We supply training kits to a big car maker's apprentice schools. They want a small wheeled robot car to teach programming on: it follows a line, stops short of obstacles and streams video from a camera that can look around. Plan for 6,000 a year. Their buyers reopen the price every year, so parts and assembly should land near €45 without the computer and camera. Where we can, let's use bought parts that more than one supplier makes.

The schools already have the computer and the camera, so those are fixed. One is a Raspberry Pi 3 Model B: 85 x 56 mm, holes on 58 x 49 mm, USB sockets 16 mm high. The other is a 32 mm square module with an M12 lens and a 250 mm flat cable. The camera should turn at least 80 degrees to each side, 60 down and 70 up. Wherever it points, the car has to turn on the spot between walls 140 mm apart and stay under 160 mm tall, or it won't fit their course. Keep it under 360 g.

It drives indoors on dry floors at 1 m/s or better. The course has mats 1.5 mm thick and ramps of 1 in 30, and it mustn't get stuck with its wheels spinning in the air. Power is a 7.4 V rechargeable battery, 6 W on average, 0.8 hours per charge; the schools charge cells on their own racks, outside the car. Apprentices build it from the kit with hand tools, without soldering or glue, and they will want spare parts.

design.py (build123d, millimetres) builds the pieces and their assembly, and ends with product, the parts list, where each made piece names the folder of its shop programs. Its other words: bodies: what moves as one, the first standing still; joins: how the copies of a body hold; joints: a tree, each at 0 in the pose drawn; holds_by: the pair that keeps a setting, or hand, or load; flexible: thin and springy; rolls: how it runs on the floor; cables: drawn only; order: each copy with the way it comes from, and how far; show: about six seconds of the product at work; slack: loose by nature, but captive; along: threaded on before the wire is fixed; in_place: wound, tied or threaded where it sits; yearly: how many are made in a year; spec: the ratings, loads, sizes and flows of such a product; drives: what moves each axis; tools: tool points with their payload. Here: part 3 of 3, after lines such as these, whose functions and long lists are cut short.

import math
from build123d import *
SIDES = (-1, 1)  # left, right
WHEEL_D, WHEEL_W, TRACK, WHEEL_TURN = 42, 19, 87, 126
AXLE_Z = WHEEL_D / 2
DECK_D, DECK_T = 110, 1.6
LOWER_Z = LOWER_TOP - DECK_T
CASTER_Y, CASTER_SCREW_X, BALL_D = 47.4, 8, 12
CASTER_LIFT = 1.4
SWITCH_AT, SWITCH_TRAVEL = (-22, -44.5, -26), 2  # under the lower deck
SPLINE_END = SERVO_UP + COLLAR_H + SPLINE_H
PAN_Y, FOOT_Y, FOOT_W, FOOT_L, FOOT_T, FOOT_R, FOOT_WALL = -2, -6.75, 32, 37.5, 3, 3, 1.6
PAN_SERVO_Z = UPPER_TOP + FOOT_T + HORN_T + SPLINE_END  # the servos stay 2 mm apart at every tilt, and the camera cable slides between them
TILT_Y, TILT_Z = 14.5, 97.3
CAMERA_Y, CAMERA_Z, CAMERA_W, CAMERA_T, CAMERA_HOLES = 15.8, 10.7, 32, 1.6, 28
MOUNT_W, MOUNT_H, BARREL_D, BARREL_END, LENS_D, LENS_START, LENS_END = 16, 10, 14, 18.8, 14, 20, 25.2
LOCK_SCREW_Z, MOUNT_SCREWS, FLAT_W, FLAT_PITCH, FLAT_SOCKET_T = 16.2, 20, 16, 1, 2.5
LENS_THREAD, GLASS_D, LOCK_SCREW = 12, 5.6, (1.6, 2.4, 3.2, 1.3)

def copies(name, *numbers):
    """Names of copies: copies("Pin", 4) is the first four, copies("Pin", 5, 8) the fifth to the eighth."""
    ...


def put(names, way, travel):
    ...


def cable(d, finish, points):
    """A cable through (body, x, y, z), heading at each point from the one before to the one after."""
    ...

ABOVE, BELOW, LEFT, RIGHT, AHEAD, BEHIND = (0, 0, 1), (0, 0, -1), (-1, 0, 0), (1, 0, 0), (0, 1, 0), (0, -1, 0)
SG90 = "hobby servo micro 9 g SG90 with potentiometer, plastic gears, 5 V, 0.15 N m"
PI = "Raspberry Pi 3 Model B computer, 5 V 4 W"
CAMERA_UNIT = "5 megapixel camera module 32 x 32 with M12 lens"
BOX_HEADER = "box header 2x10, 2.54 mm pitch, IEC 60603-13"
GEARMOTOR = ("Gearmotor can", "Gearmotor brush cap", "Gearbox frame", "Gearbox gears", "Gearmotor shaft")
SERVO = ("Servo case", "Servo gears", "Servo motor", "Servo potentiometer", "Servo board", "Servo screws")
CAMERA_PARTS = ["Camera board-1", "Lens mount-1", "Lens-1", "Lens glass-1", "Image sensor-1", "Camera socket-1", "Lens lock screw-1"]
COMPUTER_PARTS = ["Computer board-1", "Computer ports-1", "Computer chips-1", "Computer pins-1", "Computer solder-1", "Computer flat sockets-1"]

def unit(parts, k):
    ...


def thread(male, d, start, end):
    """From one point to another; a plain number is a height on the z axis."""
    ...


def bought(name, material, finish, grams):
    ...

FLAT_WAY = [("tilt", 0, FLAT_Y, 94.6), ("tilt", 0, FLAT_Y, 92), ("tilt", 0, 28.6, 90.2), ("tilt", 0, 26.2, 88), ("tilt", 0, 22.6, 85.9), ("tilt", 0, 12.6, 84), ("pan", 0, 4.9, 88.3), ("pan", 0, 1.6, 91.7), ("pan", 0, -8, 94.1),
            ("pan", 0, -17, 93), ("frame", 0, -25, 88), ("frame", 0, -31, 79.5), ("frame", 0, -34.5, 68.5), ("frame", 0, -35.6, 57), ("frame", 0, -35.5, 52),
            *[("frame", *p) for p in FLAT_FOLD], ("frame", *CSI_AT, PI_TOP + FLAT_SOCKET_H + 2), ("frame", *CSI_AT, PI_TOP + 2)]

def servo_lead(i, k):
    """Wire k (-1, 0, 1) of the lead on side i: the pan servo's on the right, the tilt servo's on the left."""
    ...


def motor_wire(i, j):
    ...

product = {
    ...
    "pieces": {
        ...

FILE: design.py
        "Caster ball": {"bought": "BALL 12"},
        "Cell": bought("lithium-ion cell 14500, 3.7 V, 0.8 Ah", "nickel steel can in a PVC sleeve", "#b5dc3c plastic", 20),
        "Servo case": bought(SG90, "PC", "#1c2f9c clear plastic", 2.6),
        "Servo output": bought(SG90, "acetal (POM)", "white plastic", 0.4),
        "Servo gears": bought(SG90, "acetal (POM)", "white plastic", 0.5),
        "Servo motor": bought(SG90, "steel", "zinc steel", 3.6),
        "Servo potentiometer": bought(SG90, "PA6", "green plastic", 1),
        "Servo board": bought(SG90, "FR4", "green paint", 0.5),
        "Servo screws": bought(SG90, "steel", "nickel", 0.04),
        "Arm horn": bought("single-arm servo horn, 21 teeth", "PA6", "#c8c8c8 plastic", 0.2),
        "Cross horn": bought("cross servo horn, 21 teeth", "PA6", "#c8c8c8 plastic", 0.25),
        "Servo plug": bought("servo plug, 3 ways, 2.54 mm pitch", "PA6 with tinned contacts", "black plastic", 0.4),
        "Camera board": bought(CAMERA_UNIT, "FR4", "#17552f paint", 3.5),
        "Lens mount": {**bought(CAMERA_UNIT, "PC", "black plastic", 2.4),
                       "threads": [thread(False, LENS_THREAD, CAMERA_T + BARREL_END, CAMERA_T + 6), thread(False, LOCK_SCREW[0], *[(0, d / 2, CAMERA_T + LOCK_SCREW_Z) for d in (BARREL_D, LENS_THREAD)])]},
        "Lens": {**bought(CAMERA_UNIT, "aluminium", "black paint", 4.2), "threads": [thread(True, LENS_THREAD, CAMERA_T + LENS_START, CAMERA_T + MOUNT_H)]},
        "Lens glass": bought(CAMERA_UNIT, "glass", "clear", 0.4),
        "Image sensor": bought(CAMERA_UNIT, "silicon", "dark grey plastic", 0.1),
        "Camera socket": bought(CAMERA_UNIT, "PA6 with tinned contacts", "#e8e0c8 plastic", 0.4),
        "Ribbon": {**bought("ribbon cable, 20 ways, 1.27 mm pitch, 28 AWG", "PVC", "#b9b9b6 plastic", 3.6), "flexible": True},
        "Lens lock screw": {**bought(CAMERA_UNIT, "steel", "nickel", 0.1), "threads": [thread(True, LOCK_SCREW[0], 0, -LOCK_SCREW[1])]},
        "Computer board": bought(PI, "FR4", "#2f9058 paint", 17),
        "Computer ports": bought(PI, "tinned steel", "nickel", 18.7),
        "Computer chips": bought(PI, "epoxy", "black plastic", 3.5),
        "Computer pins": bought(PI, "brass", "gold", 0.8),
        "Computer solder": bought(PI, "tin", "tin", 0.3),
        "Computer flat sockets": bought(PI, "PA6 with tinned contacts", "#e8e0c8 plastic", 1),
        "Memory card": bought("microSD card 16 GB", "epoxy", "black plastic", 0.25),
        "Box header": bought(BOX_HEADER, "PBT-GF30", "#d0d0cc plastic", 1.8),
        "Box header pins": bought(BOX_HEADER, "brass", "tin", 0.8),
        "Ribbon plug": bought("IDC ribbon plug 2x10, 2.54 mm pitch, keyed", "PBT-GF30 with tinned contacts", "#dcdcd8 plastic", 2.6),
        "Computer socket": bought("pin socket 2x20, 2.54 mm pitch, 13.5 mm high", "PBT-GF30", "black plastic", 4),
        "Computer socket pins": bought("pin socket 2x20, 2.54 mm pitch, 13.5 mm high", "brass", "tin", 0.4),
        "Servo header": bought("right-angle pin strip, 6 pins in a row, 2.54 mm pitch", "PBT-GF30", "black plastic", 0.15),
        "Servo header pins": bought("right-angle pin strip, 6 pins in a row, 2.54 mm pitch", "brass", "tin", 0.3),
        "Sonar socket": bought("pin socket 1x4, 2.54 mm pitch, 8.5 mm high", "PBT-GF30 with tinned brass pins", "black plastic", 0.4),
        "Motor socket": bought("JST PH socket B2B-PH-K, 2 A", "PA6 with tinned brass pins", "white plastic", 0.15),
        "Motor plug": bought("JST PH plug PHR-2, 2 A", "PA6 with tinned contacts", "white plastic", 0.15),
        "Line sensor": bought("reflective infrared sensor ITR20001/T", "PC with tinned copper legs", "black plastic", 0.35),
        "Obstacle sensor": bought("reflective infrared sensor ST188", "PC", "#303030 plastic", 0.55),
        "Obstacle sensor legs": bought("reflective infrared sensor ST188", "copper", "tin", 0.05),
        "Power switch": bought("slide switch SPDT, 9 x 3.6, 2 mm travel, right angle, with detent, 0.3 A", "tinned steel", "zinc steel", 0.25),
        "Power switch lever": bought("slide switch SPDT, 9 x 3.6, 2 mm travel, right angle, with detent, 0.3 A", "acetal (POM)", "black plastic", 0.03),
        "Buzzer": bought("magnetic buzzer 9 x 5.5, 5 V 30 mA", "PBT with tinned brass pins", "black plastic", 0.8),
        "Buzzer seal": bought("magnetic buzzer 9 x 5.5, 5 V 30 mA", "PET", "white plastic", 0.01),
        "Infrared receiver": bought("infrared receiver 38 kHz TSOP38238", "epoxy with tinned copper legs", "black plastic", 0.3),
        "Joystick body": bought("five-way navigation switch 7.5 x 7.5", "tinned steel", "stainless steel", 0.3),
        "Joystick stick": bought("five-way navigation switch 7.5 x 7.5", "PA6", "black plastic", 0.02),
        "USB socket": bought("USB micro-B socket", "tinned steel", "nickel", 0.25),
        "Post screw": {"bought": "ISO7045 M3x6", "finish": "nickel"},
        "Spacer screw": {"bought": "ISO7045 M2.5x6", "finish": "nickel"},
        "M2 screw": {"bought": "ISO7045 M2x6", "finish": "nickel"},
        "Foot screw": {"bought": "ISO7045 M2x5", "finish": "nickel"},
        "M2 nut": {"bought": "ISO4032 M2", "finish": "nickel"},
        "Short tapping screw": {"bought": "TAPPING 2x6", "finish": "nickel"},
        "Ear screw": {"bought": "TAPPING 2x8", "finish": "nickel"},
        "Caster screw": {"bought": "TAPPING 2x8", "finish": "nickel"},
        "Yoke screw": {"bought": "TAPPING 2x16", "finish": "nickel"},
        "Lens mount screw": {"bought": "TAPPING 2x5", "finish": "blackened steel"},
        "Horn screw": {"bought": "TAPPING 1.2x4", "finish": "nickel"},
        "Arm screw": {"bought": "TAPPING 1.2x3", "finish": "nickel"},
    },
    "bodies": {
        "frame": [],
        "left wheel": unit(("Gearmotor shaft", "Wheel hub", "Tyre"), 1),
        "right wheel": unit(("Gearmotor shaft", "Wheel hub", "Tyre"), 2),
        "rear ball": ["Caster ball-1"],
        "front ball": ["Caster ball-2"],
        "switch": ["Power switch lever-1"],
        "pan": [*unit(SERVO, 1), "Yoke left-1", "Yoke right-1", *copies("Yoke screw", 2), "Arm horn-1", *copies("Arm screw", 2), "Servo output-2", "Short tapping screw-2"],
        "tilt": [*unit(SERVO, 2), "Camera cradle-1", *copies("Ear screw", 2), *CAMERA_PARTS, *copies("Lens mount screw", 2)],
    },
    "joins": [
        *[[f"Wheel hub-{k}", f"Gearmotor shaft-{k}", "press"] for k in (1, 2)],
        *[[f"Tyre-{k}", f"Wheel hub-{k}", "press"] for k in (1, 2)],  # stretched on by 3%
        *[[name, "Lower deck-1", "solder"] for name in (*copies("Cell contact", 4), "Box header pins-1", *copies("Motor socket", 2), *copies("Line sensor", 5), *copies("Obstacle sensor legs", 2), "Sonar socket-1", "Power switch-1")],
        *[[name, "Upper deck-1", "solder"] for name in ("Box header pins-2", "Computer socket pins-1", "Servo header pins-1", "Buzzer-1", "Infrared receiver-1", "Joystick body-1", "USB socket-1")],
        *[[f"Ribbon plug-{k}", f"Box header pins-{k}", "press"] for k in (1, 2)],
        *[[f"Motor plug-{k}", f"Motor socket-{k}", "press"] for k in (1, 2)],
        *[[f"Servo plug-{k}", "Servo header pins-1", "press"] for k in (1, 2)],
        ["Memory card-1", "Computer ports-1", "press"],
        *[[name, "Servo case-1", "clamp"] for name in ("Yoke left-1", "Yoke right-1")],
        ["Camera board-1", "Camera cradle-1", "snap"],
        *[[name, "Camera board-1", "solder"] for name in ("Camera socket-1", "Image sensor-1")],
        *[[*pair, "glue"] for pair in (("Lens glass-1", "Lens-1"), ("Buzzer seal-1", "Buzzer-1"))],
        *[[f"Caster ball-{k}", f"Caster seat-{k}", "snap"] for k in (1, 2)],
        *[[name, "Cell holder-1", "snap"] for name in copies("Cell", 2)],
        *[["Ribbon-1", f"Ribbon plug-{k}", "crimp"] for k in (1, 2)],
    ],
    "joints": [
        {"name": "left wheel", "type": "hinge", "on": "frame", "moves": "left wheel", "at": [-TRACK / 2, 0, AXLE_Z], "axis": [1, 0, 0]},
        {"name": "right wheel", "type": "hinge", "on": "frame", "moves": "right wheel", "at": [TRACK / 2, 0, AXLE_Z], "axis": [1, 0, 0]},
        {"name": "pan", "type": "hinge", "on": "frame", "moves": "pan", "at": [0, PAN_Y, PAN_SERVO_Z - SPLINE_END], "axis": [0, 0, 1], "range": [-90, 90]},
        {"name": "tilt", "type": "hinge", "on": "pan", "moves": "tilt", "at": [0, TILT_Y, TILT_Z], "axis": [1, 0, 0], "range": [-70, 80]},
        *[{"name": name, "type": "ball", "on": "frame", "moves": name, "at": [0, j * CASTER_Y, CASTER_LIFT + BALL_D / 2], "axis": [0, 0, 1], "slack": True} for name, j in (("rear ball", -1), ("front ball", 1))],
        {"name": "power", "type": "slide", "on": "frame", "moves": "switch", "at": [*SWITCH_AT[:2], LOWER_Z - 1.75], "axis": [math.cos(math.radians(SWITCH_AT[2])), math.sin(math.radians(SWITCH_AT[2])), 0],
         "range": [0, SWITCH_TRAVEL], "holds_by": ["Power switch lever-1", "Power switch-1"]},
    ],
    "drives": [
        *[{"joint": name, "by": [f"Gearmotor can-{k}", f"Gearmotor shaft-{k}"], "rated": 0.011, "peak": 0.042, "speed": 3600} for k, name in ((1, "left wheel"), (2, "right wheel"))],
        *[{"joint": name, "by": [f"Servo case-{k}", f"Servo output-{k}"], "rated": 0.05, "peak": 0.15, "speed": 500} for k, name in ((1, "pan"), (2, "tilt"))],
    ],
    "tools": [{"on": "Lens-1", "at": [0, TILT_Y + CAMERA_Y + CAMERA_T + LENS_END - 2, TILT_Z + CAMERA_Z], "payload_kg": 0}],
    "rolls": {"along": [0, 1, 0], "wheels": [["left wheel", "Tyre-1"], ["right wheel", "Tyre-2"]]},

    # Rails: VBAT, 6.5 to 8.4 V from the two cells, through the 3 A fuse, the cells' guard and the switch's MOSFETs, feeds the motor bridge and goes up three ways of the ribbon (1 A each).
    # It carries about 1.3 A at work, and 3.5 A for a moment if all four motors stall, 2 A of it in the ribbon. The cells are charged outside the robot; the USB socket carries serial data only.
    # Upper deck: 5.1 V, 3 A from a synchronous converter (5.6 V in at least; 2.7 A in the ribbon at that load and 6 V) for the computer, both servos and the buzzer; 3.3 V, 0.1 A from a regulator for its logic.
    # Lower deck: 5 V, 0.4 A from a second converter for the colour lamps and their buffer, the comparator, the sonar's socket and a regulator, which gives 3.3 V, 0.15 A for sensors and logic.
    # Each wheel motor (0.5 A stalled at 6 V, 0.7 A on full cells): one half of the TB6612FNG, two wires, a PH plug. Each servo (0.7 A stalled): one PCA9685 output, a three-wire lead.
    # Line sensors: ribbon, TLV1543. Obstacle sensors: LM393, ribbon. Camera: 15-way flat cable. The power switch cuts all but the cells' guard, which it wakes when off; there are no brakes, encoders or fans.
    "cables": [
        *[cable(FLAT_PITCH, "white plastic", [(body, x + (k - 7) * FLAT_PITCH, y, z) for body, x, y, z in FLAT_WAY]) for k in range(15)],
        *[servo_lead(i, k) for i in SIDES for k in (-1, 0, 1)],
        *[motor_wire(i, j) for i in SIDES for j in SIDES],
    ],
    "order": [
        {"put": ["Lower deck-1"]},
        put(["Box header-1", "Box header pins-1"], ABOVE, 15),
        put([*copies("Motor socket", 2), "Sonar socket-1"], ABOVE, 15),
        *[put(unit(("Obstacle sensor", "Obstacle sensor legs"), k), ABOVE, 15) for k in (1, 2)],
        put(copies("Line sensor", 5), BELOW, 15),
        put(["Power switch-1", "Power switch lever-1"], BELOW, 15),
        put(["Cell holder-1", *copies("Cell contact", 4)], ABOVE, 20),
        *[put(unit(GEARMOTOR, k), ABOVE, 20) for k in (1, 2)],
        put(copies("Motor clamp", 2), ABOVE, 20),
        put(copies("M2 nut", 4), ABOVE, 20),
        put(copies("M2 screw", 4), BELOW, 15),
        put(copies("Motor plug", 2), ABOVE, 15),
        *[step for k in (1, 2) for step in (
            {"group": f"caster {k}", "steps": [{"put": [f"Caster seat-{k}"]}, put([f"Caster ball-{k}"], BELOW, 15)]}, put([f"@caster {k}"], BELOW, 15))],
        put(copies("Caster screw", 4), ABOVE, 20),
        *[step for k, way in ((1, LEFT), (2, RIGHT)) for step in (
            {"group": f"wheel {k}", "steps": [{"put": [f"Wheel hub-{k}"]}, put([f"Tyre-{k}"], way, 25)]}, put([f"@wheel {k}"], way, 25))],
        put(copies("Deck post", 4), ABOVE, 15),
        put(copies("Post nut", 4), BELOW, 15),
        put(copies("Cell", 2), ABOVE, 25),
        put(["Ribbon plug-1"], ABOVE, 15),
        {"group": "top", "steps": [
            {"put": ["Upper deck-1"]},
            put(["USB socket-1", "Infrared receiver-1"], ABOVE, 15),
            put(["Joystick body-1", "Joystick stick-1"], ABOVE, 15),
            put(["Buzzer-1", "Buzzer seal-1"], ABOVE, 15),
            put(["Box header-2", "Box header pins-2"], BELOW, 15),
            put(["Computer socket-1", "Computer socket pins-1"], BELOW, 15),
            put(["Servo header-1", "Servo header pins-1"], BELOW, 15),
            {"group": "foot", "steps": [{"put": ["Pan foot-1"]}, put(["Cross horn-1"], ABOVE, 15), put(copies("Horn screw", 4), BELOW, 10)]},
            put(["@foot"], ABOVE, 15),
            put(copies("Foot screw", 4), ABOVE, 15),
            put(copies("M2 nut", 5, 8), BELOW, 15),
            {"group": "head", "steps": [  # both servos stand at mid-travel when their horns go on
                {"put": ["Yoke right-1"]},
                put(["Arm horn-1"], RIGHT, 10),
                put(copies("Arm screw", 2), LEFT, 20),
                put([*unit(SERVO, 1), "Servo output-1"], LEFT, 25),
                {"group": "left half", "steps": [  # once the servo is screwed in, the arm is captive between it and the lug
                    {"put": ["Camera cradle-1"]},
                    put(["Yoke left-1"], RIGHT, 40),
                    put([*unit(SERVO, 2), "Servo output-2"], RIGHT, 40),
                    put(copies("Ear screw", 2), RIGHT, 25)]},
                put(["@left half"], LEFT, 25),
                put(copies("Yoke screw", 2), LEFT, 25),
                put(["Short tapping screw-2"], RIGHT, 15)]},
            put(["@head"], ABOVE, 20),
            put(["Short tapping screw-1"], BELOW, 25),
            *[put([name], BEHIND, 8) for name in copies("Servo plug", 2)],
            put(copies("Computer spacer", 4), BELOW, 20),
            put(copies("Spacer screw", 4), ABOVE, 15),
            put(COMPUTER_PARTS, BELOW, 20),
            put(copies("Spacer screw", 5, 8), BELOW, 15),
            put(["Memory card-1"], BEHIND, 20),
            put(["Ribbon plug-2"], BELOW, 15)]},
        put(["@top"], ABOVE, 40),
        {"put": ["Ribbon-1"], "in_place": "threaded"},
        put(copies("Post screw", 4), ABOVE, 15),
        {"group": "camera", "steps": [{"put": CAMERA_PARTS}, put(copies("Lens mount screw", 2), BEHIND, 10)]},  # it is bought with these screws in
        put(["@camera"], AHEAD, 15),
    ],
    "show": [
        {"move": {"roll": 120}, "seconds": 1.2},
        {"move": {"pan": 70, "tilt": 30}, "seconds": 1},
        {"move": {"pan": -70, "tilt": 55}, "seconds": 1.4},
        {"move": {"pan": 0, "tilt": -35}, "seconds": 1.1},
        {"move": {"roll": 0, "tilt": 0}, "seconds": 1.3},
    ],
    "spec": {"grams": 320, "size": [DECK_D, 112, 126.5], "volts": 7.4, "watts": 6, "run_hours": 0.8},
}
